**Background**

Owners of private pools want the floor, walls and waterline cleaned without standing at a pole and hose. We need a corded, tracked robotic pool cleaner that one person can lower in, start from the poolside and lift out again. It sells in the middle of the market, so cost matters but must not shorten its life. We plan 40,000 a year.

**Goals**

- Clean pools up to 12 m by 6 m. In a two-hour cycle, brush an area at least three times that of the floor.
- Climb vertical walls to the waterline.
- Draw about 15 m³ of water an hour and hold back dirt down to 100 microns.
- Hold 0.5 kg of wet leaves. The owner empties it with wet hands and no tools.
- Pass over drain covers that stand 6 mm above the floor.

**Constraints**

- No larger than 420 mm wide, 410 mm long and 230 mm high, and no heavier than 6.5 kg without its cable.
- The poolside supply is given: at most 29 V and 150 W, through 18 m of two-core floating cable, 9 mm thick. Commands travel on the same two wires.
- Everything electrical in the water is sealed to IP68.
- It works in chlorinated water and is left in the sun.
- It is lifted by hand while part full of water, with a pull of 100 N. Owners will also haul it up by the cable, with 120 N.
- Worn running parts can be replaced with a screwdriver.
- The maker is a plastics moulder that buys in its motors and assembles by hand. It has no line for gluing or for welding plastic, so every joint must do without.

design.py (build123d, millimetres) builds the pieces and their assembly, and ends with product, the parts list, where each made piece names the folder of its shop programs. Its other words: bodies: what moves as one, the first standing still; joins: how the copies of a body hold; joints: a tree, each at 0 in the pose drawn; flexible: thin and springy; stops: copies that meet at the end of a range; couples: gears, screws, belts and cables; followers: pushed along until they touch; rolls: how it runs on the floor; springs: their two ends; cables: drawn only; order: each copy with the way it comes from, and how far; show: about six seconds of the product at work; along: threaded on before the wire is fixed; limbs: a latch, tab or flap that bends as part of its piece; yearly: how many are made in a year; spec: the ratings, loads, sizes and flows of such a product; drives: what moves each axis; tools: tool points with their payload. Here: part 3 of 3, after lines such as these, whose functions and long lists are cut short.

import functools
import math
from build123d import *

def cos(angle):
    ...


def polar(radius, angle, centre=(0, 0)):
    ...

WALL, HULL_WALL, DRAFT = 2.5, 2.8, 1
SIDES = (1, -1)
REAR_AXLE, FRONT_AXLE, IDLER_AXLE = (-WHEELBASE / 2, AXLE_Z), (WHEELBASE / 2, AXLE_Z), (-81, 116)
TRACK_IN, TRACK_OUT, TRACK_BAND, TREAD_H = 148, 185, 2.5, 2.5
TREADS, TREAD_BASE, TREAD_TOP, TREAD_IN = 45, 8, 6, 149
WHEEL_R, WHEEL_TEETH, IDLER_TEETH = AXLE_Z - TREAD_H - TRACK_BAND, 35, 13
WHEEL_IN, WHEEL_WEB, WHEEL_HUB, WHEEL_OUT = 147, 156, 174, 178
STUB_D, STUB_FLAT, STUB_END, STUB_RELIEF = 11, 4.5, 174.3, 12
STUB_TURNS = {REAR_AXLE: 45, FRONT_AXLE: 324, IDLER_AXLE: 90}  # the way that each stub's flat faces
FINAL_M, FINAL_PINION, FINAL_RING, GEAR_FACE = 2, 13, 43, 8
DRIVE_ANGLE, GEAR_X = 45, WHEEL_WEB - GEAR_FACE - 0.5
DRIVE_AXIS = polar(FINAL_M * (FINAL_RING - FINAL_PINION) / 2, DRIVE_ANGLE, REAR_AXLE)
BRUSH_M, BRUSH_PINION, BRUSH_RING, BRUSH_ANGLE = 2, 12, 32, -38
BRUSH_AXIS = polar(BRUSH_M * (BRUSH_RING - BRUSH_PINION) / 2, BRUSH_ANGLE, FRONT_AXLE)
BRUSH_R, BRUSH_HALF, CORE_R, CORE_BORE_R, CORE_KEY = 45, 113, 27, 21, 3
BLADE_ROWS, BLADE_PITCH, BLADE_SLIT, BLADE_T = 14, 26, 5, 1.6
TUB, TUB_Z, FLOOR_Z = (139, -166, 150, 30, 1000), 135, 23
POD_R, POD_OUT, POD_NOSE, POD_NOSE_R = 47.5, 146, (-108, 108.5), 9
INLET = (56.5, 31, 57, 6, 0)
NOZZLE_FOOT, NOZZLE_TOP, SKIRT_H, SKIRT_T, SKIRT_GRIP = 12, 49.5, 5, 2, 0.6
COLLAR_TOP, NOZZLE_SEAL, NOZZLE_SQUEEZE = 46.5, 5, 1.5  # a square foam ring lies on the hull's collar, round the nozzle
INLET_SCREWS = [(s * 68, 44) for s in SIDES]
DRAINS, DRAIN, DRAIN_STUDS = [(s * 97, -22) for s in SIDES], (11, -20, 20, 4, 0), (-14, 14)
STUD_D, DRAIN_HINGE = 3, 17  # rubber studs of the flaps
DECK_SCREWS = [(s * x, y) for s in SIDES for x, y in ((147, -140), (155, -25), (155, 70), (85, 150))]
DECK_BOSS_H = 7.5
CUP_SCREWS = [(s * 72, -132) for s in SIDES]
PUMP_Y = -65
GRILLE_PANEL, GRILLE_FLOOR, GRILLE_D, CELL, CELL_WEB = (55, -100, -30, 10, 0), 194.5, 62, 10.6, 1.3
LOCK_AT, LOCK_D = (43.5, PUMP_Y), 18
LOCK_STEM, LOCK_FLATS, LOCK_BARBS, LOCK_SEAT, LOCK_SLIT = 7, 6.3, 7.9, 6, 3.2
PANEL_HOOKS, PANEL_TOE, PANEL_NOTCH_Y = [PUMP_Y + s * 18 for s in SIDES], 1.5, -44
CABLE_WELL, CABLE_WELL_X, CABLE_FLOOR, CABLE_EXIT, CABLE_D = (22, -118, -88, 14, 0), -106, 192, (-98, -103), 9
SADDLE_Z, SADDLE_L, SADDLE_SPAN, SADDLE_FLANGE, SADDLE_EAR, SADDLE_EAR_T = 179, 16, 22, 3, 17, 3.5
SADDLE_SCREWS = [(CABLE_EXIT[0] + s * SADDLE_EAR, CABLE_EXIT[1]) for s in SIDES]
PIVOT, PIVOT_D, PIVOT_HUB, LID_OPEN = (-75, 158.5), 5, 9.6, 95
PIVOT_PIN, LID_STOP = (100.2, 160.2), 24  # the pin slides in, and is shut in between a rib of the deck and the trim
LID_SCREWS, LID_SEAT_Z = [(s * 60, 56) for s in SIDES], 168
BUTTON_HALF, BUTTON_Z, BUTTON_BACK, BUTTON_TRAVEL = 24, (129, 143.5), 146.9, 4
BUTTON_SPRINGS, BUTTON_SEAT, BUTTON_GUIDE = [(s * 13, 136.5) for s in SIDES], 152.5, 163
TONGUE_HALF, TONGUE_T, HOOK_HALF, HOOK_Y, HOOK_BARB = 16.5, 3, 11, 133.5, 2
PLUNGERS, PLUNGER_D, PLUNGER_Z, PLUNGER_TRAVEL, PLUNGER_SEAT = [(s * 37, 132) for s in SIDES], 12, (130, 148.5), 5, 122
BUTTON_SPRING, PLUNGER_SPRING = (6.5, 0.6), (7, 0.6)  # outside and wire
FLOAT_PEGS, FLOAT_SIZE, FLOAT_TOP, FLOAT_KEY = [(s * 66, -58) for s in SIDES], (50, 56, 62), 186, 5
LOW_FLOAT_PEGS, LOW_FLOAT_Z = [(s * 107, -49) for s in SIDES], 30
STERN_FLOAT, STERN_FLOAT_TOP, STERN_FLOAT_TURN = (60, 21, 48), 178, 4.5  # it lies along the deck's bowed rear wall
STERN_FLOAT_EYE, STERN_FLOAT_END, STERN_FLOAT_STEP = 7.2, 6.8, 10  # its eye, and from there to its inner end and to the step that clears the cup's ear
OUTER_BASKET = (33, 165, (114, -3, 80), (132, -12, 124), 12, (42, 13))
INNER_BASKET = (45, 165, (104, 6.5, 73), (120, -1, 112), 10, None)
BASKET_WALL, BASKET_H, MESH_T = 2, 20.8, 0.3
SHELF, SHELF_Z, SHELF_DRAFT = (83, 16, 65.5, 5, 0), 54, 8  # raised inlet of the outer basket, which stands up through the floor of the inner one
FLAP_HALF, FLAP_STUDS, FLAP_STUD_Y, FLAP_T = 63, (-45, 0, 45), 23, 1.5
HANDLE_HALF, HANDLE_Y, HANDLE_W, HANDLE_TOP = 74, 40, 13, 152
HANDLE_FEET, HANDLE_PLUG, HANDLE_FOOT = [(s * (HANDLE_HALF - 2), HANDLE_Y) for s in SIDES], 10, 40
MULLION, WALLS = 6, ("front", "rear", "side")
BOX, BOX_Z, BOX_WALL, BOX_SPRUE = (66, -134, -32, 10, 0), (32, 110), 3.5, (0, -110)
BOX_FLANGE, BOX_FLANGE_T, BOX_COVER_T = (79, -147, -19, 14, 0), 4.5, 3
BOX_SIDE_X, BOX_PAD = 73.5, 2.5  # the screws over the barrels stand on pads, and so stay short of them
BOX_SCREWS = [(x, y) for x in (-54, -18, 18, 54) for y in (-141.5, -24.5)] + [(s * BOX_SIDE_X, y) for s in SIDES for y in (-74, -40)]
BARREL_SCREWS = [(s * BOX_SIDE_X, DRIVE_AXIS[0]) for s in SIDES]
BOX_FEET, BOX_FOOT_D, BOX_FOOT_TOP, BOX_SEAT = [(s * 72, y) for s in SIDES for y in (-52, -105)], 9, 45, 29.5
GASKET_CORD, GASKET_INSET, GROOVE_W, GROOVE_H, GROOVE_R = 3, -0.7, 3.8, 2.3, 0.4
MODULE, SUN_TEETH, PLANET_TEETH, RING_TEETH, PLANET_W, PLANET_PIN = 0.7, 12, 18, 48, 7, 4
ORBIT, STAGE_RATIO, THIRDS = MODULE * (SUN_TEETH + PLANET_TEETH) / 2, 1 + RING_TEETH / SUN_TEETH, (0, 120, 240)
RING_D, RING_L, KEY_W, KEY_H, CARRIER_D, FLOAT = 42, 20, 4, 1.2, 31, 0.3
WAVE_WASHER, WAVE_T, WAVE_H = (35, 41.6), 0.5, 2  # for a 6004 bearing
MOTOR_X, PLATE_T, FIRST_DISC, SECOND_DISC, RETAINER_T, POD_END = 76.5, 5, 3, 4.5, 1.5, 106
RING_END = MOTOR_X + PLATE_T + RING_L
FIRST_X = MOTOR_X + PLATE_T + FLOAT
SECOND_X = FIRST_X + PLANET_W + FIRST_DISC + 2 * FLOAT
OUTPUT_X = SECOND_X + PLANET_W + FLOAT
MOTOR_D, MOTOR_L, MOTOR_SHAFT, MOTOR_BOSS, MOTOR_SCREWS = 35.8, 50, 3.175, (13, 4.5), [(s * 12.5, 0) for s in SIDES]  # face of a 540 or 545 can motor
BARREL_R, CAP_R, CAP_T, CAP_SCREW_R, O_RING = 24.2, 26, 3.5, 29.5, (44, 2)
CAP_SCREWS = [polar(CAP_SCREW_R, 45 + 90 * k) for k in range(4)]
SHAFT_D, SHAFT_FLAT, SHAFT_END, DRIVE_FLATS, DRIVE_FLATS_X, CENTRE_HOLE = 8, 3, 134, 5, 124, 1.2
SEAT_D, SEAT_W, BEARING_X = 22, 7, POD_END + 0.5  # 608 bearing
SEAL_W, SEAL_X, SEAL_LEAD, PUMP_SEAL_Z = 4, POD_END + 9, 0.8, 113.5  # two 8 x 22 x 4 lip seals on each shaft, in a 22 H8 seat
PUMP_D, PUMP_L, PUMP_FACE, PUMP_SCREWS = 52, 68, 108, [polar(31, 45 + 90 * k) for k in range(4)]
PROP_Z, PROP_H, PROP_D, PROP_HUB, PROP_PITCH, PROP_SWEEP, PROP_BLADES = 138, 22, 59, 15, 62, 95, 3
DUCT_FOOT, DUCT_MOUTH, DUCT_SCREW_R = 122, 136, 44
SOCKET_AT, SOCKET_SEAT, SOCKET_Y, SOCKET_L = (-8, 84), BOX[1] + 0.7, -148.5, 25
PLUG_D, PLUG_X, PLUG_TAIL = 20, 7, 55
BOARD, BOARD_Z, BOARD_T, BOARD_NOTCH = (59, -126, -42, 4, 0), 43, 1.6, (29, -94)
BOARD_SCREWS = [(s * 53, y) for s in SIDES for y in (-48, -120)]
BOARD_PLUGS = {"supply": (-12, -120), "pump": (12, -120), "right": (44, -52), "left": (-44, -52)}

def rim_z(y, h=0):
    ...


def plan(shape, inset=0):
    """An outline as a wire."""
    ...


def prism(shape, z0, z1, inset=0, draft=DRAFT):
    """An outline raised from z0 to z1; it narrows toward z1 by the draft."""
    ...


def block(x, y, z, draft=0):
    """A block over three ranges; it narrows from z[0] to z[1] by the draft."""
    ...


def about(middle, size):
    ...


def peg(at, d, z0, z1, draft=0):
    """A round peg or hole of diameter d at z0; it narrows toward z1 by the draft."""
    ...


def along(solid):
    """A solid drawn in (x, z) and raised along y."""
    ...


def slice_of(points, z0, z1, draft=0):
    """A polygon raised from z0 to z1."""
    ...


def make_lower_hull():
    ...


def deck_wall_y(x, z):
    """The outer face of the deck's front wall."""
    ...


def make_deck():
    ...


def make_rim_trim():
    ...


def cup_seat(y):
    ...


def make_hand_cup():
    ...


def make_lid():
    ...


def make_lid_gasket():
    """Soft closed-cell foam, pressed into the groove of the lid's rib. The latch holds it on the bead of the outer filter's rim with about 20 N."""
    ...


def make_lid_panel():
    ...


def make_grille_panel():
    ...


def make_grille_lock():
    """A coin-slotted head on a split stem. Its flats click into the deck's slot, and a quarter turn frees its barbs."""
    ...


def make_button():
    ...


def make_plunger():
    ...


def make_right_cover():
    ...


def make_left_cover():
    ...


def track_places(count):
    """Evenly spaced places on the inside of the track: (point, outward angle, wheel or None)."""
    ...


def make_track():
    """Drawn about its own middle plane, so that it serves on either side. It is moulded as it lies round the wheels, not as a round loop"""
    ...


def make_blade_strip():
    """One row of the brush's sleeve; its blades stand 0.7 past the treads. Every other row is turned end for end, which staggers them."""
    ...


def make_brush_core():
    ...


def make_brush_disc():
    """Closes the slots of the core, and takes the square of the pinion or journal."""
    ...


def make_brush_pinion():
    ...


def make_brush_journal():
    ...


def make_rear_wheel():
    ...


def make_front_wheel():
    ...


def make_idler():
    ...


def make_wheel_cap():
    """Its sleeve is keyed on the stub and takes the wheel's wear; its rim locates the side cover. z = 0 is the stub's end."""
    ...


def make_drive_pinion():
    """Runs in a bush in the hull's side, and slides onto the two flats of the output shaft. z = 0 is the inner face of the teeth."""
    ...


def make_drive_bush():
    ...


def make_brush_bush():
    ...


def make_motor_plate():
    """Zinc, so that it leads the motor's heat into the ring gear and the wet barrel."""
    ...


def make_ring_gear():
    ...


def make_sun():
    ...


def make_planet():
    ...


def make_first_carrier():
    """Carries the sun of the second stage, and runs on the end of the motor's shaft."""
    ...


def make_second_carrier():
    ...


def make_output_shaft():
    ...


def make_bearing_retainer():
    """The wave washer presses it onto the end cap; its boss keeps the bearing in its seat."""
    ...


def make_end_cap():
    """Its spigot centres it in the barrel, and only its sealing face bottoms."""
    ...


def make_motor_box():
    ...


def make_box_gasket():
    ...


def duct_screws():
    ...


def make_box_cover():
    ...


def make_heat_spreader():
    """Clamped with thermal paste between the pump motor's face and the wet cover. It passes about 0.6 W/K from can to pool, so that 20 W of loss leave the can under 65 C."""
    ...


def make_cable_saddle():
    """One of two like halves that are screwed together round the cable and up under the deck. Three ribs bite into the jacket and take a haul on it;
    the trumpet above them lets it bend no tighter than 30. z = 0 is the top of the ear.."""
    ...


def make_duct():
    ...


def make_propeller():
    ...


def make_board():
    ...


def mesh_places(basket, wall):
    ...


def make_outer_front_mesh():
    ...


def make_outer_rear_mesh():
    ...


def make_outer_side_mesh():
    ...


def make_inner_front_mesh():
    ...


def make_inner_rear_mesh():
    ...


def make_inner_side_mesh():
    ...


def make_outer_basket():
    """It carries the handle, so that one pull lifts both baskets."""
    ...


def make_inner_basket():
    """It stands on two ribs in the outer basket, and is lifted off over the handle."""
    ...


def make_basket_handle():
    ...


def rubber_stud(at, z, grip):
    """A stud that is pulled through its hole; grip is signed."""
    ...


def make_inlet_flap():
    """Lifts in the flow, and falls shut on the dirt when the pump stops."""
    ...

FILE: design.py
def make_drain_flap():
    """Suction holds it shut."""
    with BuildPart() as flap:
        add(Pos(-3.5, 0) * prism((DRAIN[0] + 6.5, DRAIN[1] - 3, DRAIN[2] + 3, 4, 0), 0, -FLAP_T, 0, 0))
        add([rubber_stud((-DRAIN_HINGE, y), 0, HULL_WALL) for y in DRAIN_STUDS])
    return flap.part


def make_nozzle():
    with BuildPart() as nozzle:
        add([prism(INLET, FLOOR_Z - WALL, NOZZLE_TOP, 0, 0.7), prism(INLET, FLOOR_Z - WALL, NOZZLE_FOOT, 0, 0.7)])
        add(prism((INLET_SCREWS[0][0] + 6, INLET[1] - 3, INLET[2] + 3, 8, 0), FLOOR_Z - WALL, FLOOR_Z, 0, 0))
        add([prism(INLET, NOZZLE_FOOT - 1, NOZZLE_TOP + 1, 1.8, 0.7), *(peg(at, 3.8, 15, 25) for at in INLET_SCREWS)], mode=Mode.SUBTRACT)
    return nozzle.part


def make_nozzle_seal():
    """Soft closed-cell foam, stretched over the nozzle."""
    with BuildPart() as seal:
        with BuildSketch():
            add(Face(plan(INLET, 0.8 - NOZZLE_SEAL), [plan(INLET, 0.8)]))
        extrude(amount=NOZZLE_SEAL, dir=(0, 0, 1))
    return seal.part


def make_nozzle_skirt():
    """Is stretched over the nozzle, and is slid down to bring the suction nearer to the floor.."""
    with BuildPart() as skirt:
        with BuildSketch():
            add(Face(plan(INLET, -SKIRT_T), [plan(INLET, SKIRT_GRIP)]))
        extrude(amount=SKIRT_H, dir=(0, 0, -1))
    return skirt.part


def make_float():
    """With the stern floats, four of these leave under 3 N of weight in the water, which the tracks carry up a wall under 8 N of jet.."""
    x, y, z = FLOAT_SIZE
    with BuildPart() as block_:
        add(prism((x / 2, -y / 2, y / 2, 6, 0), 0, z, 0, 1.5))
        add([peg((0, 0), 7.5, z, 0, DRAFT), block(about(0, x), about(0, 2.4), (z, z - FLOAT_KEY - 0.3), 1.5)], mode=Mode.SUBTRACT)  # the groove takes a rib, and keeps it from turning
    return block_.part


def make_stern_float():
    """Two of these carry the motor unit's weight, so that the robot sinks level. Each is pushed onto a boss of the hand cup, whose ear shuts it in. z = 0 is its top.."""
    length, width, height = STERN_FLOAT
    with BuildPart() as block_:
        add(Pos(length / 2 - STERN_FLOAT_END, 0) * prism((length / 2, -width / 2, width / 2, 8, 0), 0, -height))
        add(block((-length, STERN_FLOAT_STEP), about(0, 2 * width), (cup_seat(CUP_SCREWS[0][1]) - STERN_FLOAT_TOP, -height), -DRAFT), mode=Mode.SUBTRACT)
        add(peg((0, 0), STERN_FLOAT_EYE, 0, -height, 0.6), mode=Mode.SUBTRACT)
    return block_.part


def coil(outer, wire, length):
    with BuildPart() as spring:
        with BuildSketch():
            Circle(outer / 2)
            Circle(outer / 2 - wire, mode=Mode.SUBTRACT)
        extrude(amount=length)
    return spring.part


def make_button_spring():
    return coil(*BUTTON_SPRING[:2], BUTTON_SEAT - deck_wall_y(BUTTON_SPRINGS[0][0], BUTTON_SPRINGS[0][1] - BUTTON_SPRING[0] / 2))


def make_plunger_spring():
    return coil(*PLUNGER_SPRING[:2], PLUNGER_Z[1] - 3 - PLUNGER_SEAT)


# ---------------------------------------------------------------- bought parts
def turned(*points):
    with BuildPart() as part:
        with BuildSketch(Plane.XZ):
            Polygon(*points, align=None)
        revolve(axis=Axis.Z)
    return part.part


def pan_screw(d, length, head, height, point):
    with BuildPart() as screw:
        add(turned((0, -length), (point[0], -length), (d / 2, point[1] - length), (d / 2, 0), (head / 2, 0), (head / 2, 0.55 * height), (0.33 * head, height), (0, height)))
        with Locations((0, 0, height)), PolarLocations(0, 2, 0, 180):
            Box(0.5 * head, 0.2 * d, height, mode=Mode.SUBTRACT)
    return screw.part


def make_tapping_screw(d, length):
    return pan_screw(d, length, round(1.9 * d, 1), 0.83 * d, (0.1 * d, 0.8 * d))


def make_propeller_screw():
    return pan_screw(4, 10, 8, 3.1, (1.55, 0.5))


def make_motor_screw():
    with BuildPart() as screw:
        add(turned((0, -8), (1.2, -8), (1.5, -7.7), (1.5, -1.86), (3.36, 0), (0, 0)))
        with BuildSketch():
            RegularPolygon(1, 6, major_radius=False)
        extrude(amount=-1.3, mode=Mode.SUBTRACT)
    return screw.part


def make_dowel(d, length):
    return turned((0, 0), (0.4 * d, 0), (d / 2, d / 10), (d / 2, length - d / 10), (0.4 * d, length), (0, length))


def make_float_washer():
    return turned((1.6, 0), (4.5, 0), (4.5, 0.8), (1.6, 0.8))


def make_bearing_inner():
    return turned((SHAFT_D / 2, 0), (6.25, 0), (6.25, SEAT_W), (SHAFT_D / 2, SEAT_W))


def make_bearing_outer():
    r = SEAT_D / 2
    return turned((6.35, 0.3), (9.3, 0.3), (9.3, 0), (r - 0.3, 0), (r, 0.3), (r, SEAT_W - 0.3), (r - 0.3, SEAT_W), (9.3, SEAT_W), (9.3, SEAT_W - 0.3), (6.35, SEAT_W - 0.3))

def make_lip_seal():
    """Its open side, at +z, faces the water, and its rubber case is 0.2 over the seat. Grease fills the room between the two on a shaft;
    they are pressed in over a sleeve that covers the shaft's flats."""
    case = [(0.95, 0), (1, 0.1), (1, 0.9), (0.95, 1), (0.8, 1), (0.77, 0.95), (0.77, 0.3)]
    lip = [(0.3, 0.3), (0.25, 0.42), (0.3, 0.56), (0.41, 0.62), (0.41, 0.72), (0.36, 0.88), (0.3, 0.95), (0.15, 0.95), (0, 0.72), (0.13, 0.28), (0.15, 0)]
    return turned(*[(SHAFT_D / 2 + a * (SEAT_D + 0.2 - SHAFT_D) / 2, b * SEAL_W) for a, b in case + lip])


def make_wave_washer():
    """Three waves, at its working height."""
    wave = (WAVE_H - WAVE_T) / 2
    edges = [Edge.make_spline([(*polar(d / 2, a), wave + wave * cos(3 * a)) for a in range(0, 360, 10)], periodic=True) for d in WAVE_WASHER]
    with BuildPart() as washer:
        extrude(Face.make_surface_from_curves(*edges), amount=WAVE_T, dir=(0, 0, 1))
    return washer.part


def make_o_ring():
    with BuildPart() as ring:
        Torus(sum(O_RING) / 2, O_RING[1] / 2)
    return ring.part


def make_drive_motor():
    with BuildPart() as motor:
        r, hole, (boss, boss_h) = MOTOR_D / 2, MOTOR_SHAFT / 2 + 0.05, MOTOR_BOSS
        add(turned((0, -MOTOR_L - 3), (5, -MOTOR_L - 3), (5, -MOTOR_L), (r, -MOTOR_L), (r, -1), (r - 1, 0), (boss / 2, 0), (boss / 2, boss_h), (hole, boss_h), (hole, -MOTOR_L), (0, -MOTOR_L)))
        add([peg(at, 3, 0, -3.5) for at in MOTOR_SCREWS], mode=Mode.SUBTRACT)
        add([block(about(0, 4), about(s * 13, 0.6), (-MOTOR_L - 5, -MOTOR_L)) for s in SIDES])
    return motor.part


def make_drive_rotor():
    r = MOTOR_SHAFT / 2
    return turned((0, 0.2 - MOTOR_L), (r, 0.2 - MOTOR_L), (r, 17.2), (r - 0.3, 17.5), (0, 17.5))


def make_pump_motor():
    with BuildPart() as motor:
        r, hole = PUMP_D / 2, SHAFT_D / 2 + 0.05
        add(turned((0, -PUMP_L), (r - 3, -PUMP_L), (r, 3 - PUMP_L), (r, 0), (SEAT_D / 2, 0), (SEAT_D / 2, 3), (hole, 3), (hole, 6 - PUMP_L), (0, 6 - PUMP_L)))
        with BuildSketch():
            with PolarLocations(math.hypot(*PUMP_SCREWS[0]) - 3, 4, 45):
                SlotOverall(15, 9)
            with Locations(*PUMP_SCREWS):
                Circle(1.9, mode=Mode.SUBTRACT)
        extrude(amount=-3)
    return motor.part


def make_pump_rotor():
    r, top = SHAFT_D / 2, PROP_Z + PROP_H - WALL - PUMP_FACE
    with BuildPart() as rotor:
        add(turned((0, 6.2 - PUMP_L), (r, 6.2 - PUMP_L), (r, top - 1), (r - 0.4, top), (2, top), (2, top - 10), (0, top - 10)))
        add(along(slice_of([(SHAFT_FLAT, top + 1), (SHAFT_FLAT, PROP_Z - PUMP_FACE), (r + 1, PROP_Z - PUMP_FACE - 4), (r + 1, top + 1)], -6, 6)), mode=Mode.SUBTRACT)
    return rotor.part


def make_socket():
    """Elbow socket with potted leads; z = 0 is the box's wall, its mouth points to +x."""
    out, collar = SOCKET_SEAT - SOCKET_Y, PLUG_X - SOCKET_AT[0]
    with BuildPart() as socket:
        add([peg((0, 0), 16, -10, 0), peg((0, 0), 22, 0, 3), peg((0, 0), 17, 0, out)])
        with Locations((0, 0, out)):
            Sphere(8.8)
        add(Pos(0, 0, out) * Rot(0, 90, 0) * turned((0, 0), (8.2, 0), (8.2, collar), (7, collar), (7, SOCKET_L - 4), (7.5, SOCKET_L - 4), (7.5, SOCKET_L - 3), (6.6, SOCKET_L), (0, SOCKET_L)))
        add(peg((0, 0), 10, -11, -4), mode=Mode.SUBTRACT)
    return socket.part


def make_plug():
    """Push-pull plug with a ribbed tail, moulded onto the floating cable; its sleeve latches behind the socket's bead. z = 0 is its mouth."""
    tail, depth = PLUG_TAIL - PLUG_X, SOCKET_L + SOCKET_AT[0] - PLUG_X
    ribs = [p for k in range(4) for p in ((7.4 - 0.3 * k, 23 + 6 * k), (6 - 0.1 * k, 23 + 6 * k), (6 - 0.1 * k, 25 + 6 * k), (7.3 - 0.3 * k, 25 + 6 * k))]
    sleeve = [(0, depth + 0.2), (7.6, depth + 0.2), (7.6, depth - 4), (7.05, depth - 4), (7.05, 0), (PLUG_D / 2, 0), (PLUG_D / 2, 16), (7.5, 18)]
    return turned(*sleeve, *ribs, (5.6, tail), (CABLE_D / 2, tail), (CABLE_D / 2, 20), (0, 20))


def make_socket_nut():
    with BuildPart() as nut:
        with BuildSketch():
            RegularPolygon(11, 6, major_radius=False)
            Circle(8, mode=Mode.SUBTRACT)
        extrude(amount=5)
    return nut.part


# ---------------------------------------------------------------- places
def outward(side, axle, x, turn=0):
    """A place on an axis across the robot: z points out of that side, and turn is seen from the right."""
    return Plane((side * x, *axle), x_dir=(0, 1, 0), z_dir=(side, 0, 0)).location * Rot(0, 0, side * turn)


def wheel_turn(k):
    """The turn at which a wheel's gaps take the track's teeth."""
    angles = [angle for _, angle, on in track_places(2 * TREADS) if on == k]
    step = 360 / (IDLER_TEETH if k == 2 else WHEEL_TEETH)
    return angles[0] + sum((a - angles[0] + step / 2) % step - step / 2 for a in angles) / len(angles)


FINAL_RATIO, BRUSH_RATIO = FINAL_RING / FINAL_PINION, BRUSH_RING / BRUSH_PINION
OUTPUT_TURN = DRIVE_ANGLE + (wheel_turn(0) - DRIVE_ANGLE) * FINAL_RATIO
BRUSH_TURN = BRUSH_ANGLE + (wheel_turn(1) - BRUSH_ANGLE) * BRUSH_RATIO
STAGES = ((FIRST_X, OUTPUT_TURN * STAGE_RATIO), (SECOND_X, OUTPUT_TURN))  # where the planets lie, and their carrier's turn


def orbits(side):
    """The six planets of one drive: (axis, x, turn)."""
    return [(polar(ORBIT, turn + a, DRIVE_AXIS), x, a + turn * (1 - RING_TEETH / PLANET_TEETH)) for x, turn in STAGES for a in THIRDS]


def upward(at, z):
    return Location((*at, z), (180, 0, 0))


if __name__ == "__main__":
    track, strip, disc, planet, plunger = make_track(), make_blade_strip(), make_brush_disc(), make_planet(), make_plunger()
    rear_wheel, front_wheel, idler, wheel_cap, drive_pinion = make_rear_wheel(), make_front_wheel(), make_idler(), make_wheel_cap(), make_drive_pinion()
    drive_motor, drive_rotor, motor_plate, motor_screw, ring_gear, sun = make_drive_motor(), make_drive_rotor(), make_motor_plate(), make_motor_screw(), make_ring_gear(), make_sun()
    first_carrier, second_carrier, output_shaft, end_cap, retainer, o_ring = make_first_carrier(), make_second_carrier(), make_output_shaft(), make_end_cap(), make_bearing_retainer(), make_o_ring()
    bearing_inner, bearing_outer, lip_seal, drain_flap, side_float, washer = make_bearing_inner(), make_bearing_outer(), make_lip_seal(), make_drain_flap(), make_float(), make_float_washer()
    outer_side_mesh, inner_side_mesh, button_spring, plunger_spring = make_outer_side_mesh(), make_inner_side_mesh(), make_button_spring(), make_plunger_spring()
    planet_pin, hinge_pin, saddle, wave_washer = make_dowel(PLANET_PIN, 10), make_dowel(PIVOT_D, PIVOT_PIN[1] - PIVOT_PIN[0]), make_cable_saddle(), make_wave_washer()
    drive_bush, brush_bush, stern_float = make_drive_bush(), make_brush_bush(), make_stern_float()
    screw_29x9, screw_29x13, screw_35x9, screw_35x13, screw_42x13, screw_42x25 = (make_tapping_screw(*size) for size in ((2.9, 9.5), (2.9, 13), (3.5, 9.5), (3.5, 13), (4.2, 13), (4.2, 25)))
    here, pump, axles = Location(), Location((0, PUMP_Y, 0)), (REAR_AXLE, FRONT_AXLE, IDLER_AXLE)
    socket = Plane((SOCKET_AT[0], SOCKET_SEAT, SOCKET_AT[1]), x_dir=(1, 0, 0), z_dir=(0, -1, 0)).location
    saddles = [Location((*CABLE_EXIT, SADDLE_Z), (0, 0, turn)) for turn in (0, 180)]
    brush, box_top = outward(1, BRUSH_AXIS, 0, BRUSH_TURN + THIRDS[2]), BOX_Z[1] + BOX_COVER_T
    floats = [Location((*at, FLOAT_TOP - FLOAT_SIZE[2])) for at in FLOAT_PEGS] + [upward(at, LOW_FLOAT_Z + FLOAT_SIZE[2]) for at in LOW_FLOAT_PEGS]
    assembly = Compound(children=[
        here * make_lower_hull(),  # Lower hull-1
        here * make_deck(),  # Deck-1
        here * make_rim_trim(),  # Rim trim-1
        here * make_hand_cup(),  # Hand cup-1
        here * make_right_cover(),  # Right cover-1
        here * make_left_cover(),  # Left cover-1
        here * make_grille_panel(),  # Grille panel-1
        Location((*LOCK_AT, GRILLE_FLOOR + LOCK_SEAT)) * make_grille_lock(),  # Grille lock-1
        *[place * saddle for place in saddles],  # Cable saddle
        *[place * Location((SADDLE_FLANGE, SADDLE_SPAN / 2, -SADDLE_L / 2), (0, 90, 0)) * screw_35x9 for place in saddles],  # Clamp screw
        *[upward(at, SADDLE_Z - SADDLE_EAR_T) * screw_35x13 for at in SADDLE_SCREWS],  # Saddle screw
        *[Location((*at, rim_z(at[1], DECK_BOSS_H) + WALL)) * screw_35x13 for at in DECK_SCREWS],  # Deck screw
        *[upward(at, cup_seat(at[1]) - WALL) * screw_35x13 for at in CUP_SCREWS],  # Cup screw
        *[place * side_float for place in floats],  # Float
        *[place * upward((0, 0), 0) * washer for place in floats],  # Float washer
        *[place * upward((0, 0), -0.8) * screw_29x9 for place in floats],  # Float screw
        *[Location((*at, STERN_FLOAT_TOP), (0, 0, 90 - s * (90 - STERN_FLOAT_TURN))) * stern_float for s, at in zip(SIDES, CUP_SCREWS)],  # Stern float
        here * make_lid(),  # Lid-1
        here * make_lid_gasket(),  # Lid gasket-1
        here * make_lid_panel(),  # Lid panel-1
        *[upward(at, LID_SEAT_Z) * screw_35x9 for at in LID_SCREWS],  # Lid screw
        *[outward(s, PIVOT, PIVOT_PIN[0]) * hinge_pin for s in SIDES],  # Hinge pin
        here * make_button(),  # Button-1
        *[Location((x, BUTTON_SEAT, z), (90, 0, 0)) * button_spring for x, z in BUTTON_SPRINGS],  # Button spring
        *[Location((*at, PLUNGER_Z[0])) * plunger for at in PLUNGERS],  # Plunger
        *[Location((*at, PLUNGER_SEAT)) * plunger_spring for at in PLUNGERS],  # Plunger spring
        *[Location((s * (TRACK_IN + TRACK_OUT) / 2, 0, 0)) * track for s in SIDES],  # Track
        *[outward(s, REAR_AXLE, WHEEL_IN, wheel_turn(0)) * rear_wheel for s in SIDES],  # Rear wheel
        *[outward(s, FRONT_AXLE, WHEEL_IN, wheel_turn(1)) * front_wheel for s in SIDES],  # Front wheel
        *[outward(s, IDLER_AXLE, WHEEL_IN, wheel_turn(2)) * idler for s in SIDES],  # Idler
        *[outward(s, axle, STUB_END, STUB_TURNS[axle]) * wheel_cap for s in SIDES for axle in axles],  # Wheel cap
        *[outward(s, axle, STUB_END + WALL) * screw_42x25 for s in SIDES for axle in axles],  # Wheel screw
        *[outward(s, DRIVE_AXIS, POD_OUT) * drive_bush for s in SIDES],  # Drive bush
        *[outward(s, BRUSH_AXIS, POD_OUT) * brush_bush for s in SIDES],  # Brush bush
        brush * make_brush_core(),  # Brush core-1
        *[brush * Rot(0, 0, 360 * k / BLADE_ROWS - 90) * Rot(0, 90 + 180 * k, 0) * strip for k in range(BLADE_ROWS)],  # Blade strip
        *[outward(s, BRUSH_AXIS, BRUSH_HALF, BRUSH_TURN) * disc for s in SIDES],  # Brush disc
        outward(-1, BRUSH_AXIS, GEAR_X, BRUSH_TURN) * make_brush_pinion(),  # Brush pinion-1
        outward(1, BRUSH_AXIS, GEAR_X, BRUSH_TURN) * make_brush_journal(),  # Brush journal-1
        here * make_motor_box(),  # Motor box-1
        here * make_box_cover(),  # Box cover-1
        Location((0, 0, BOX_Z[1] - GROOVE_H / 2)) * make_box_gasket(),  # Box gasket-1
        *[Location((*at, box_top + BOX_PAD * (at in BARREL_SCREWS))) * screw_35x13 for at in BOX_SCREWS + BARREL_SCREWS],  # Cover screw
        *[upward(at, BOX_SEAT - HULL_WALL) * screw_42x13 for at in BOX_FEET],  # Foot screw
        Location((0, 0, BOARD_Z)) * make_board(),  # Control board-1
        *[Location((*at, BOARD_Z + BOARD_T)) * screw_29x9 for at in BOARD_SCREWS],  # Board screw
        socket * make_socket(),  # Cable socket-1
        socket * Pos(0, 0, -8.5) * make_socket_nut(),  # Socket nut-1
        outward(1, (SOCKET_Y, SOCKET_AT[1]), PLUG_X) * make_plug(),  # Cable plug-1
        *[outward(s, DRIVE_AXIS, MOTOR_X) * drive_motor for s in SIDES],  # Drive motor
        *[outward(s, DRIVE_AXIS, MOTOR_X) * drive_rotor for s in SIDES],  # Drive rotor
        *[outward(s, DRIVE_AXIS, MOTOR_X) * motor_plate for s in SIDES],  # Motor plate
        *[outward(s, DRIVE_AXIS, MOTOR_X + PLATE_T) * Pos(*at) * motor_screw for s in SIDES for at in MOTOR_SCREWS],  # Motor screw
        *[outward(s, DRIVE_AXIS, MOTOR_X + PLATE_T) * ring_gear for s in SIDES],  # Ring gear
        *[outward(s, DRIVE_AXIS, FIRST_X, OUTPUT_TURN * STAGE_RATIO ** 2) * sun for s in SIDES],  # Sun
        *[outward(s, axis, x, turn) * planet for s in SIDES for axis, x, turn in orbits(s)],  # Planet
        *[outward(s, axis, x + (FLOAT if x == FIRST_X else 1)) * planet_pin for s in SIDES for axis, x, _ in orbits(s)],  # Planet pin
        *[outward(s, DRIVE_AXIS, FIRST_X + PLANET_W + FLOAT, STAGES[0][1]) * first_carrier for s in SIDES],  # First carrier
        *[outward(s, DRIVE_AXIS, OUTPUT_X, OUTPUT_TURN) * second_carrier for s in SIDES],  # Second carrier
        *[outward(s, DRIVE_AXIS, OUTPUT_X, OUTPUT_TURN) * output_shaft for s in SIDES],  # Output shaft
        *[outward(s, DRIVE_AXIS, RING_END, 60) * wave_washer for s in SIDES],  # Wave washer
        *[outward(s, DRIVE_AXIS, BEARING_X) * bearing_inner for s in SIDES],  # Bearing inner
        *[outward(s, DRIVE_AXIS, BEARING_X) * bearing_outer for s in SIDES],  # Bearing outer
        *[outward(s, DRIVE_AXIS, POD_END - RETAINER_T) * retainer for s in SIDES],  # Bearing retainer
        *[outward(s, DRIVE_AXIS, SEAL_X + k * SEAL_W) * lip_seal for s in SIDES for k in (0, 1)],  # Lip seal
        *[outward(s, DRIVE_AXIS, POD_END) * end_cap for s in SIDES],  # End cap
        *[outward(s, DRIVE_AXIS, POD_END + 0.39 * O_RING[1]) * o_ring for s in SIDES],  # O-ring
        *[outward(s, DRIVE_AXIS, POD_END + CAP_T) * Pos(*at) * screw_29x13 for s in SIDES for at in CAP_SCREWS],  # Cap screw
        *[outward(s, DRIVE_AXIS, GEAR_X, OUTPUT_TURN) * drive_pinion for s in SIDES],  # Drive pinion
        pump * Pos(0, 0, PUMP_FACE) * make_pump_motor(),  # Pump motor-1
        pump * Pos(0, 0, PUMP_FACE) * make_pump_rotor(),  # Pump rotor-1
        *[pump * upward(at, PUMP_FACE - 3) * screw_35x13 for at in PUMP_SCREWS],  # Pump screw
        pump * Pos(0, 0, PUMP_SEAL_Z) * lip_seal,  # Lip seal-5
        pump * Pos(0, 0, PUMP_SEAL_Z + SEAL_W) * lip_seal,  # Lip seal-6
        Location((0, 0, PUMP_FACE)) * make_heat_spreader(),  # Heat spreader-1
        pump * Pos(0, 0, PROP_Z) * make_propeller(),  # Propeller-1
        pump * Pos(0, 0, PROP_Z + PROP_H) * make_propeller_screw(),  # Propeller screw-1
        pump * Pos(0, 0, DUCT_FOOT) * make_duct(),  # Duct-1
        *[Location((*at, DUCT_FOOT + WALL)) * screw_35x9 for at in duct_screws()],  # Duct screw
        here * make_nozzle(),  # Nozzle-1
        Location((0, 0, COLLAR_TOP)) * make_nozzle_seal(),  # Nozzle seal-1
        Location((0, 0, FLOOR_Z - WALL)) * make_nozzle_skirt(),  # Nozzle skirt-1
        *[upward(at, FLOOR_Z - WALL) * screw_35x9 for at in INLET_SCREWS],  # Nozzle screw
        *[Location((*at, FLOOR_Z), (0, 0, 180 * k)) * drain_flap for k, at in enumerate(DRAINS)],  # Drain flap
        here * make_outer_basket(),  # Outer basket-1
        mesh_places(OUTER_BASKET, "front")[0] * make_outer_front_mesh(),  # Outer front mesh-1
        mesh_places(OUTER_BASKET, "rear")[0] * make_outer_rear_mesh(),  # Outer rear mesh-1
        *[place * outer_side_mesh for place in mesh_places(OUTER_BASKET, "side")],  # Outer side mesh
        here * make_inner_basket(),  # Inner basket-1
        mesh_places(INNER_BASKET, "front")[0] * make_inner_front_mesh(),  # Inner front mesh-1
        mesh_places(INNER_BASKET, "rear")[0] * make_inner_rear_mesh(),  # Inner rear mesh-1
        *[place * inner_side_mesh for place in mesh_places(INNER_BASKET, "side")],  # Inner side mesh
        Location((0, HANDLE_Y, 0)) * make_basket_handle(),  # Basket handle-1
        *[upward(at, HANDLE_FOOT - BASKET_WALL) * screw_29x13 for at in HANDLE_FEET],  # Handle screw
        here * make_inlet_flap(),  # Inlet flap-1
    ])


# ---------------------------------------------------------------- product
WHITE, YELLOW, GREY, DARK = "#ececec plastic", "#f7d800 plastic", "#9a9c9e plastic", "#2b2d30 plastic"
MADE = {
    ("ASA", WHITE): ["Lower hull", "Deck", "Hand cup", "Grille panel", "Lid", "Lid panel"],
    ("ASA", YELLOW): ["Rim trim", "Right cover", "Left cover"],
    ("acetal (POM)", WHITE): ["Button", "Plunger", "Grille lock", "Planet", "Bearing retainer", "Drive pinion", "Brush pinion", "Brush journal"],
    ("acetal (POM)", GREY): ["Rear wheel", "Front wheel", "Idler", "Brush disc"],
    ("HDPE", GREY): ["Wheel cap", "Drive bush", "Brush bush"],
    ("PVC", GREY): ["Blade strip"],
    ("PP", GREY): ["Brush core"],
    ("PP", "#dcdcde plastic"): ["Outer basket", "Inner basket", "Nozzle", "Duct"],
    ("PP-GF30", "#dcdcde plastic"): ["Basket handle"],
    ("PP-GF30", DARK): ["Motor box", "Box cover"],
    ("PP-GF30", GREY): ["End cap", "Propeller", "Cable saddle"],
    ("TPU", "#707173 rubber"): ["Track"],  # polyether grade of 90 Shore A: the peak pull stretches it by 10 mm, of which 5 are taken up as fitted, and a tooth needs 8 to jump
    ("rubber EPDM", "light grey rubber"): ["Inlet flap", "Drain flap", "Nozzle skirt"],
    ("rubber EPDM", "black rubber"): ["Box gasket"],
    ("foam", "white foam"): ["Float", "Stern float"],
    ("foam", "light grey foam"): ["Lid gasket", "Nozzle seal"],
    ("fabric", "white fabric"): [f"{basket} {wall} mesh" for basket in ("Outer", "Inner") for wall in WALLS],
    ("zinc", "zinc"): ["Motor plate"],
    ("aluminium 5052-H32", "aluminium"): ["Heat spreader"],
    ("sintered steel", "steel"): ["Ring gear", "Second carrier"],
    ("alloy steel 42CrMo4", "steel"): ["Sun", "First carrier"],
    ("stainless steel 316", "stainless steel"): ["Output shaft"],
    ("stainless steel 304", "stainless steel"): ["Button spring", "Plunger spring"],
    ("FR4", "green"): ["Control board"],
}
STAINLESS = {
    "TAPPING 2.9x9.5": ["Board screw", "Float screw"], "TAPPING 2.9x13": ["Cap screw", "Handle screw"],
    "TAPPING 3.5x9.5": ["Lid screw", "Clamp screw", "Duct screw", "Nozzle screw"], "TAPPING 3.5x13": ["Deck screw", "Cup screw", "Saddle screw", "Cover screw", "Pump screw"],
    "TAPPING 4.2x13": ["Foot screw"], "TAPPING 4.2x25": ["Wheel screw"],
    "ISO7045 M4x10": ["Propeller screw"], "ISO10642 M3x8": ["Motor screw"],  # both with a locking patch on the thread
    "ISO2338 5x60": ["Hinge pin"], "large washer ISO7093 M3, 9 x 0.8, stainless A4": ["Float washer"],
}
DRIVE_MOTOR = "brushed DC motor 545 with long shaft, 24 V 24 W, 3300 rpm, 0.04 N m"  # 1 A running, 3.5 A at stall
PUMP_MOTOR = "brushed DC motor 52 mm with ball bearings and hard-chromed stainless shaft, 24 V 80 W, 2800 rpm, 0.2 N m"
SOCKET = "elbow panel socket M16 x 1.5 with sealing ring and nut, 2 poles, 10 A, nylon, IP68"
UP, DOWN, AHEAD, BEHIND = [0, 0, 1], [0, 0, -1], [0, 1, 0], [0, -1, 0]
HANDS = (("right", 1, 1), ("left", -1, 2))  # name, side, number of its copies
DRIVE_RATIO = FINAL_RATIO * STAGE_RATIO ** 2  # 83: 40 rpm at the wheel, 0.22 m/s


def copies(name, first, last=None):
    return [f"{name}-{k}" for k in (range(first, last + 1) if last else range(1, first + 1))]


def share(name, n, each):
    """The copies of a piece that belong to side n."""
    return copies(name, (n - 1) * each + 1, n * each)


def meshes(basket):
    return [f"{basket} front mesh-1", f"{basket} rear mesh-1", *copies(f"{basket} side mesh", 2)]


def hinge(name, on, moves, x, axis):
    return {"name": name, "type": "hinge", "on": on, "moves": moves, "at": [x, *axis], "axis": [-1, 0, 0]}


def put(what, way=None, travel=40, **more):
    return {"put": [what] if isinstance(what, str) else what, **({"from": way, "travel": travel} if way else {}), **more}


def group(name, *steps):
    return {"group": name, "steps": list(steps)}


def wire(d, colour, *points):
    return {"d": d, "finish": f"{colour} rubber", "through": [["frame", list(p), list(way)] for p, way in points]}


bodies = {
    "frame": ["Lower hull-1"],
    "lid": ["Lid-1", "Lid gasket-1", "Lid panel-1", *copies("Lid screw", 2)],
    "button": ["Button-1"],
    "skirt": ["Nozzle skirt-1"],
    "filter": ["Outer basket-1", *meshes("Outer"), "Basket handle-1", *copies("Handle screw", 2), "Inlet flap-1"],
    "inner filter": ["Inner basket-1", *meshes("Inner")],
    "brush": ["Brush core-1", *copies("Blade strip", BLADE_ROWS), *copies("Brush disc", 2), "Brush pinion-1", "Brush journal-1"],
    "propeller": ["Pump rotor-1", "Propeller-1", "Propeller screw-1"],
}
joints = [
    {"name": "button", "type": "slide", "on": "frame", "moves": "button", "at": [0, BUTTON_BACK, BUTTON_Z[0]], "axis": BEHIND, "range": [0, BUTTON_TRAVEL]},
    {"name": "lid", "type": "hinge", "on": "frame", "moves": "lid", "at": [0, *PIVOT], "axis": [1, 0, 0], "range": [0, LID_OPEN], "after": {"button": BUTTON_TRAVEL}, "holds_by": "hand"},
    {"name": "filter", "type": "slide", "on": "frame", "moves": "filter", "at": [0, HANDLE_Y, 100], "axis": UP, "range": [0, 150], "after": {"button": BUTTON_TRAVEL, "lid": LID_OPEN}, "comes_out": True, "holds_by": "hand"},
    {"name": "inner filter", "type": "slide", "on": "filter", "moves": "inner filter", "at": [0, HANDLE_Y, 100], "axis": UP, "range": [0, 150], "after": {"button": BUTTON_TRAVEL, "lid": LID_OPEN}, "comes_out": True, "holds_by": "hand"},
    {"name": "nozzle height", "type": "slide", "on": "frame", "moves": "skirt", "at": [0, INLET_SCREWS[0][1], NOZZLE_FOOT], "axis": DOWN, "range": [0, FLOOR_Z - WALL - NOZZLE_FOOT + 1], "comes_out": True, "holds_by": ["Nozzle skirt-1", "Nozzle-1"]},
    hinge("brush", "frame", "brush", 0, BRUSH_AXIS),
    {"name": "pump", "type": "hinge", "on": "frame", "moves": "propeller", "at": [0, PUMP_Y, PUMP_FACE], "axis": UP},
]
joins = [[tab, "Deck-1", "snap"] for tab in ("Rim trim-1", "Grille lock-1")] + [[f"{side} cover-1", "Lower hull-1", "snap"] for side in ("Right", "Left")]
joins += [[flap, "Lower hull-1", "snap"] for flap in copies("Drain flap", 2)] + [["Inlet flap-1", "Outer basket-1", "snap"]]  # by pull-through studs
joins += [[panel, f"{basket} basket-1", "overmould"] for basket in ("Outer", "Inner") for panel in meshes(basket)] + [[seal, "Box cover-1", "press"] for seal in copies("Lip seal", 5, 6)]
joins += [["Lid gasket-1", "Lid-1", "press"], ["Nozzle seal-1", "Nozzle-1", "press"], ["Cable plug-1", "Cable socket-1", "snap"]] + [[foam, "Deck-1", "press"] for foam in copies("Stern float", 2)]
couples, followers, stops, springs, drive_steps, wheel_steps = [], [], [], [], [], []
for hand, s, n in HANDS:
    out, planets, pins, seals = [s, 0, 0], share("Planet", n, 6), share("Planet pin", n, 6), share("Lip seal", n, 2)
    rotor, carrier, output, drive = f"{hand} rotor", f"{hand} carrier", f"{hand} output", f"{hand} track"
    bodies |= {
        f"{hand} rear wheel": [f"Rear wheel-{n}"], f"{hand} front wheel": [f"Front wheel-{n}"], f"{hand} idler": [f"Idler-{n}"], f"{hand} plunger": [f"Plunger-{n}"],
        rotor: [f"Drive rotor-{n}", f"Sun-{n}"], carrier: [f"First carrier-{n}", *pins[:3]],
        output: [f"Second carrier-{n}", *pins[3:], f"Output shaft-{n}", f"Bearing inner-{n}", f"Drive pinion-{n}"],
        **{f"{hand} planet {k + 1}": [name] for k, name in enumerate(planets)},
    }
    joints += [
        hinge(drive, "frame", f"{hand} rear wheel", s * WHEEL_WEB, REAR_AXLE), hinge(f"{hand} front wheel", "frame", f"{hand} front wheel", s * WHEEL_WEB, FRONT_AXLE),
        hinge(f"{hand} idler", "frame", f"{hand} idler", s * WHEEL_WEB, IDLER_AXLE), hinge(output, "frame", output, s * BEARING_X, DRIVE_AXIS),
        hinge(rotor, "frame", rotor, s * MOTOR_X, DRIVE_AXIS), hinge(carrier, "frame", carrier, s * SECOND_X, DRIVE_AXIS),
        *[hinge(f"{hand} planet {k + 1}", carrier if k < 3 else output, f"{hand} planet {k + 1}", s * (x + PLANET_W / 2), axis) for k, (axis, x, _) in enumerate(orbits(s))],
        {"name": f"{hand} plunger", "type": "slide", "on": "frame", "moves": f"{hand} plunger", "at": [*PLUNGERS[n - 1], PLUNGER_Z[1]], "axis": UP, "range": [0, PLUNGER_TRAVEL]},
    ]
    couples += [
        {"follows": f"{hand} front wheel", "drive": drive, "between": [f"Front wheel-{n}", f"Rear wheel-{n}"], "belt": f"Track-{n}"},
        {"follows": f"{hand} idler", "drive": drive, "between": [f"Idler-{n}", f"Rear wheel-{n}"], "belt": f"Track-{n}"},
        {"follows": output, "drive": drive, "ratio": FINAL_RATIO, "between": [f"Drive pinion-{n}", f"Rear wheel-{n}"]},
        *[{"follows": f"{hand} planet {k + 1}", "drive": output, "ratio": -RING_TEETH / PLANET_TEETH, "between": [planets[k], f"Ring gear-{n}"]} for k in (3, 4, 5)],
        {"follows": carrier, "drive": output, "ratio": STAGE_RATIO, "between": [f"First carrier-{n}", planets[3]]},
        *[{"follows": f"{hand} planet {k + 1}", "drive": carrier, "ratio": -RING_TEETH / PLANET_TEETH, "between": [planets[k], f"Ring gear-{n}"]} for k in (0, 1, 2)],
        {"follows": rotor, "drive": carrier, "ratio": STAGE_RATIO, "between": [f"Sun-{n}", planets[0]]},
    ]
    followers.append({"joint": f"{hand} plunger", "between": [f"Plunger-{n}", "Lid-1"], "toward": 1})
    stops.append({"joint": f"{hand} plunger", "at": PLUNGER_TRAVEL, "between": [f"Plunger-{n}", "Deck-1"]})
    (x, z), at = BUTTON_SPRINGS[n - 1], PLUNGERS[n - 1]
    springs += [
        {"copy": f"Button spring-{n}", "from": ["button", [x, BUTTON_SEAT, z]], "to": ["frame", [x, deck_wall_y(x, z - BUTTON_SPRING[0] / 2), z]]},
        {"copy": f"Plunger spring-{n}", "from": ["frame", [*at, PLUNGER_SEAT]], "to": [f"{hand} plunger", [*at, PLUNGER_Z[1] - 3]]},
    ]
    joins += [[pin, f"{'First' if k < 3 else 'Second'} carrier-{n}", "press"] for k, pin in enumerate(pins)] + [[f"Sun-{n}", f"Drive rotor-{n}", "press"]]
    joins += [[f"{part}-{n}", f"Output shaft-{n}", "press"] for part in ("Second carrier", "Bearing inner")] + [[part, f"End cap-{n}", "press"] for part in (f"Bearing outer-{n}", *seals)]
    inward = [-s, 0, 0]
    # each drive is built in plain view, standing on its end cap with the planets on their pins, and goes into its barrel as one cartridge
    drive_steps += [
        group(f"{hand} drive", put(f"End cap-{n}"), put([f"Bearing inner-{n}", f"Bearing outer-{n}"], inward), put(f"O-ring-{n}", inward), put(f"Bearing retainer-{n}", inward),
              group(f"{hand} second stage", put(f"Second carrier-{n}"), put(pins[3:], inward), put(f"Output shaft-{n}", out)), put(f"@{hand} second stage", inward),
              *(put(seal, out) for seal in seals), put(f"Wave washer-{n}", inward), put(planets[3:], inward), put(f"Ring gear-{n}", inward),
              group(f"{hand} first stage", put(f"First carrier-{n}"), put(pins[:3], inward)), put(f"@{hand} first stage", inward), put(planets[:3], inward),
              group(f"{hand} motor", put([f"Drive motor-{n}", f"Drive rotor-{n}"]), put(f"Motor plate-{n}", out), put(share("Motor screw", n, 2), out), put(f"Sun-{n}", out)), put(f"@{hand} motor", inward)),
        put(f"@{hand} drive", out, 100), put(share("Cap screw", n, 4), out),
    ]
    wheel_steps.append(put(f"Drive pinion-{n}", out, 60))
    for name, cap in zip(("Rear wheel", "Front wheel", "Idler"), share("Wheel cap", n, 3)):
        wheel_steps += [group(f"{hand} {name.lower()}", put(f"{name}-{n}"), put(cap, out)), put(f"@{hand} {name.lower()}", out)]
    wheel_steps += [put(share("Wheel screw", n, 3), out), put(f"Track-{n}", in_place="wound")]  # run on over the flanges like a belt, by turning a wheel
couples.append({"follows": "brush", "drive": "left front wheel", "ratio": BRUSH_RATIO, "between": ["Brush pinion-1", "Front wheel-2"]})
stops += [
    {"joint": "lid", "at": 0, "between": ["Lid-1", "Deck-1"]}, {"joint": "lid", "at": LID_OPEN, "between": ["Lid-1", "Deck-1"]},
    {"joint": "button", "at": 0, "between": ["Button-1", "Deck-1"]}, {"joint": "button", "at": BUTTON_TRAVEL, "between": ["Button-1", "Deck-1"]},
    {"joint": "nozzle height", "at": 0, "between": ["Nozzle skirt-1", "Nozzle-1"]},
    {"joint": "filter", "at": 0, "between": ["Outer basket-1", "Lower hull-1"]}, {"joint": "inner filter", "at": 0, "between": ["Inner basket-1", "Outer basket-1"]},
]
order = [
    put("Lower hull-1"), put("Nozzle-1", DOWN), put(copies("Nozzle screw", 2), DOWN), put("Nozzle skirt-1", DOWN), put("Nozzle seal-1", UP), put(copies("Drain flap", 2), DOWN),
    group("box cover", put("Box cover-1"), put("Heat spreader-1", DOWN), put(["Pump motor-1", "Pump rotor-1"], DOWN, 70), put(copies("Pump screw", 4), DOWN, 80), put("Lip seal-5", UP, 50), put("Lip seal-6", UP, 50)),

    group("motor unit", put("Motor box-1"), put("Control board-1", UP, 90), put(copies("Board screw", 4), UP, 90), put("Cable socket-1", BEHIND), put("Socket nut-1", AHEAD, 10), *drive_steps,
          put("Box gasket-1", UP), put("@box cover", UP, 90), put(copies("Cover screw", len(BOX_SCREWS + BARREL_SCREWS)), UP),
          put("Propeller-1", UP), put("Propeller screw-1", UP), put("Duct-1", UP, 60), put(copies("Duct screw", 4), UP, 80)),
    put("@motor unit", UP, 150), put(copies("Foot screw", 4), DOWN), put(copies("Float", 3, 4), UP, 130), put(copies("Float washer", 3, 4), UP), put(copies("Float screw", 3, 4), UP),
    group("brush", put("Brush core-1"), put(copies("Blade strip", BLADE_ROWS), [1, 0, 0], 240), put("Brush disc-1", [1, 0, 0]), put("Brush disc-2", [-1, 0, 0])),
    put("@brush", AHEAD, 100), *(put([f"Drive bush-{n}", f"Brush bush-{n}"], [s, 0, 0]) for _, s, n in HANDS), put("Brush journal-1", [1, 0, 0], 80), put("Brush pinion-1", [-1, 0, 0], 80), *wheel_steps,
    put(copies("Plunger spring", 2), UP), put(copies("Plunger", 2), UP),
    group("deck", put("Deck-1"), put(copies("Stern float", 2), DOWN, 60), put("Hand cup-1", DOWN), put(copies("Cup screw", 2), DOWN),
          # the plug is passed down through the deck's hole, and the saddles are closed round the cable behind it
          group("saddles", put("Cable saddle-1"), put("Cable saddle-2", [-1, 0, 0]), put("Clamp screw-1", [1, 0, 0]), put("Clamp screw-2", [-1, 0, 0])), put("@saddles", DOWN), put(copies("Saddle screw", 2), DOWN),
          put(copies("Float", 2), DOWN, 70), put(copies("Float washer", 2), DOWN), put(copies("Float screw", 2), DOWN),
          group("lid", put("Lid-1"), put("Lid gasket-1", DOWN), put("Lid panel-1", DOWN), put(copies("Lid screw", 2), DOWN)),
          put("@lid", turn={"at": [0, *PIVOT], "axis": [1, 0, 0], "angle": 90}, path=[[0, 9, -2.8], [0, 49, 0], [0, 0, 120]]), put("Hinge pin-1", [1, 0, 0], 70), put("Hinge pin-2", [-1, 0, 0], 70),
          group("button", put("Button-1"), put(copies("Button spring", 2), BEHIND)), put("@button", path=[[0, -HOOK_BARB, 0], [0, 0, -40]])),
    group("filter", put("Outer basket-1"), put(meshes("Outer"), UP, 150), put("Inlet flap-1", UP, 140), put("Basket handle-1", UP, 150), put(copies("Handle screw", 2), DOWN),
          group("inner filter", put("Inner basket-1"), put(meshes("Inner"), UP, 150)), put("@inner filter", UP, 150)),
    put("@filter", UP, 170), put("Cable plug-1", path=[[50, 0, 0], [23, 8, 0], [0, 0, 100]]),
    put("@deck", UP, 120), put(copies("Deck screw", len(DECK_SCREWS)), UP),
    put("Rim trim-1", UP, 60, aside={"Button-1": [0, -BUTTON_TRAVEL, 0]}), put("Right cover-1", [1, 0, 0], 60), put("Left cover-1", [-1, 0, 0], 60),
    put("Grille panel-1", turn={"at": [-GRILLE_PANEL[0], PUMP_Y, GRILLE_FLOOR], "axis": BEHIND, "angle": 4}, path=[[PANEL_TOE + 0.1, 0, 0], [0, 0, 30]]), put("Grille lock-1", UP),
]

# Rails: 29 V at 5 A at most from the poolside supply (a cabinet of its own, whose switch and timer stop all drives), through the floating cable, its plug and socket to J1 and a 7 A fuse;
#        3.3 V at 0.1 A from the board's step-down converter, for the controller and the gyroscope. The motors are pulsed down to 24 V.
# Commands: the supply keys its voltage, and the controller reads the bus through a divider; it answers with load pulses.
# Right and left drive motor: one DRV8870 bridge each (3.6 A peak, limited to 2.1 A), red and black leads to J2 and J3. The controller reads each bridge's shunt within its pulses:
#        peaks over 1.5 A for 0.3 s are a jam, at which it backs off once and then stops.
# Pump motor: a 60 V MOSFET with freewheel diode, and a 20 mohm shunt that an INA180 amplifier reads at 0.4 V/A; red and black leads to J4, long enough to be plugged in with the cover held beside the box.
# Power: the controller ramps the pump up, stops it if it jams, and otherwise slows the tracks to keep the total under 150 W.
# The gyroscope and a thermistor, which stops all motors at 70 C, are on the board; there is no brake, encoder or stop button.
plug_z, socket_x = BOARD_Z + BOARD_T + 1, SOCKET_AT[0]
cables = [wire(CABLE_D, "grey", ((*CABLE_EXIT, CABLE_FLOOR + 2), DOWN), ((*CABLE_EXIT, SADDLE_Z - SADDLE_L - 3), DOWN), ((-62, -111, 125), (1, 0, 0)), ((74, -111, 125), (1, 0, 0)),
               ((108, -134, 112), (0, -0.7, -0.7)), ((PLUG_TAIL + 19, SOCKET_Y, SOCKET_AT[1]), (-1, 0, 0)), ((PLUG_X + 21, SOCKET_Y, SOCKET_AT[1]), (-1, 0, 0)))]
for colour, pole in (("red", -1), ("black", 1)):
    x, y = BOARD_PLUGS["supply"]
    cables.append(wire(2.4, colour, ((socket_x + 1.5 * pole, SOCKET_SEAT + 4.5, SOCKET_AT[1]), AHEAD), ((socket_x + 1.5 * pole, -122, SOCKET_AT[1]), AHEAD), ((x + 2 * pole, -113, 70), DOWN), ((x + 2 * pole, y, plug_z), DOWN)))
    (x, y), loop = BOARD_PLUGS["pump"], 101.5 - 1.5 * pole  # the spare length lies over the right drive motor
    cables.append(wire(2.2, colour, ((6 + 2 * pole, PUMP_Y - PUMP_D / 2 + 1, 68), BEHIND), ((8 + 2 * pole, -101, 84), UP), ((26, -100, loop), (1, 0, 0)), ((42, -100, loop), (1, 0, 0)), ((53, -111, loop), BEHIND),
                       ((42, -122, loop), (-1, 0, 0)), ((28, -122, loop), (-1, 0, 0)), ((x + 2 * pole, y, 84), DOWN), ((x + 2 * pole, y, plug_z), DOWN)))
    for hand, s, n in HANDS:
        (x, y), (my, mz) = BOARD_PLUGS[hand], DRIVE_AXIS
        tab = (s * (MOTOR_X - MOTOR_L - 4), my, mz + 13 * pole)
        cables.append(wire(1.6, colour, (tab, AHEAD), ((s * 24.5, -87, mz + 10 * pole), (0.4 * s, 1, 0)), ((s * 37, -70, 72 + 5 * pole), (0.5 * s, 1, -0.5)), ((x + 1.25 * pole, y, plug_z + 12), DOWN), ((x + 1.25 * pole, y, plug_z), DOWN)))

product = {
    "name": "Tracked robotic pool cleaner",
    "yearly": 40000,
    "pieces": {
        **{name: {"folder": name.lower().replace(" ", "_"), "material": material, "finish": finish} for (material, finish), names in MADE.items() for name in names},
        **{name: {"bought": size, "material": "stainless steel 316", "finish": "stainless steel"} for size, names in STAINLESS.items() for name in names},
        "Planet pin": {"bought": "ISO2338 4x10"},
        "Bearing inner": {"bought": "BEARING 608"},
        "Bearing outer": {"bought": "BEARING 608"},
        "O-ring": {"bought": "ORING 44x2", "material": "rubber EPDM"},
        "Lip seal": {"bought": "rotary shaft seal 8 x 22 x 4, type A, fkm, stainless spring", "material": "rubber FKM", "finish": "black rubber", "grams": 3.2},
        "Wave washer": {"bought": "wave spring washer for bearing 6004, 41.6 x 35 x 0.5, 75 N", "material": "spring steel", "finish": "bright steel", "grams": 1.6, "flexible": True},
        "Drive motor": {"bought": DRIVE_MOTOR, "material": "steel", "finish": "zinc steel", "grams": 165, "threads": [{"male": False, "d": 3, "pitch": 0.5, "from": [*at, 0], "to": [*at, -3.5]} for at in MOTOR_SCREWS]},
        "Drive rotor": {"bought": DRIVE_MOTOR, "material": "steel", "finish": "steel", "grams": 4},
        "Pump motor": {"bought": PUMP_MOTOR, "material": "steel", "finish": "blackened steel", "grams": 620},
        "Pump rotor": {"bought": PUMP_MOTOR, "material": "stainless steel 316", "finish": "stainless steel", "grams": 42,
                       "threads": [{"male": False, "d": 4, "pitch": 0.7, "from": [0, 0, PROP_Z + PROP_H - WALL - PUMP_FACE], "to": [0, 0, PROP_Z + PROP_H - WALL - PUMP_FACE - 10]}]},
        "Cable socket": {"bought": SOCKET, "material": "pa6", "finish": "light grey", "grams": 14, "threads": [{"male": True, "d": 16, "pitch": 1.5, "from": [0, 0, 0], "to": [0, 0, -10]}]},
        "Socket nut": {"bought": SOCKET, "material": "pa6", "finish": "light grey", "grams": 1.3, "threads": [{"male": False, "d": 16, "pitch": 1.5, "from": [0, 0, 0], "to": [0, 0, 5]}]},
        "Cable plug": {"bought": "push-pull plug with bend guard on 18 m of 9 mm floating cable, 2 poles, 10 A, IP68", "material": "pa6", "finish": "light grey", "grams": 10},
    },
    "bodies": bodies,
    "joins": joins,
    "joints": joints,
    "stops": stops,
    "couples": couples,
    "followers": followers,
    "springs": springs,
    "limbs": [{"name": "inlet flap", "of": "Inlet flap-1", "box": [[-FLAP_HALF - 1, FLAP_STUD_Y + 4, SHELF_Z - 0.1], [FLAP_HALF + 1, SHELF[2], SHELF_Z + 4]], "at": [0, FLAP_STUD_Y + 4, SHELF_Z + FLAP_T], "axis": [1, 0, 0], "range": [0, 60]}]
    + [{"name": f"{hand} drain flap", "of": f"Drain flap-{n}", "box": [[4 - DRAIN_HINGE, -30, -3], [20, 30, 0.1]], "at": [DRAINS[n - 1][0] + s * (4 - DRAIN_HINGE), DRAINS[n - 1][1], FLOOR_Z - FLAP_T], "axis": [0, s, 0], "range": [0, 35]} for hand, s, n in HANDS],
    "rolls": {"along": AHEAD, "wheels": [pair for hand, _, n in HANDS for pair in ([f"{hand} track", f"Rear wheel-{n}"], [f"{hand} front wheel", f"Front wheel-{n}"])]},
    # 0.04 N m through 83 : 1 at 70 percent; the peak is the bridges' current limit
    "drives": [{"joint": f"{hand} track", "by": [f"Drive motor-{n}", f"Drive rotor-{n}"], "rated": 2.3, "peak": 5, "speed": round(3300 * 6 / DRIVE_RATIO), "brake": False} for hand, _, n in HANDS]
    + [{"joint": "pump", "by": ["Pump motor-1", "Pump rotor-1"], "rated": 0.2, "peak": 0.4, "speed": 16800, "brake": False}],
    "tools": [{"on": "Inner basket-1", "at": [0, HANDLE_Y, 80], "payload_kg": 0.5}],
    "cables": cables,
    "order": order,
    "show": [
        {"move": {"pump": 360, "inlet flap": 60}, "seconds": 0.4},
        {"move": {"roll": 503, "pump": 2520}, "seconds": 2.6, "steady": True},
        {"move": {"button": BUTTON_TRAVEL, "inlet flap": 0}, "seconds": 0.4},
        {"move": {"lid": LID_OPEN}, "seconds": 1.2},
        {"move": {"filter": 140}, "seconds": 1.4},
    ],
    "spec": {"size": [375, 365, 200], "grams": 5750, "volts": 29, "watts": 150, "ip": 68,  # the motor unit's; the hull floods
             "flows": [{"of": "water", "bar": 0.05, "in": [0, INLET_SCREWS[0][1], FLOOR_Z], "out": [0, PUMP_Y, GRILLE_FLOOR - 10], "open": {"inlet flap": 60}, "bore": 10}],  # nozzle, both filters, propeller, grille
             "loads": [{"on": "Deck-1", "newtons": 100, "way": UP, "at": [0, -162, 170]},  # lifted by its handle, still part full of water
                       {"on": "Cable saddle-1", "newtons": 120, "way": UP, "at": [*CABLE_EXIT, SADDLE_Z - SADDLE_L / 2]}]},  # hauled out by its cable
}
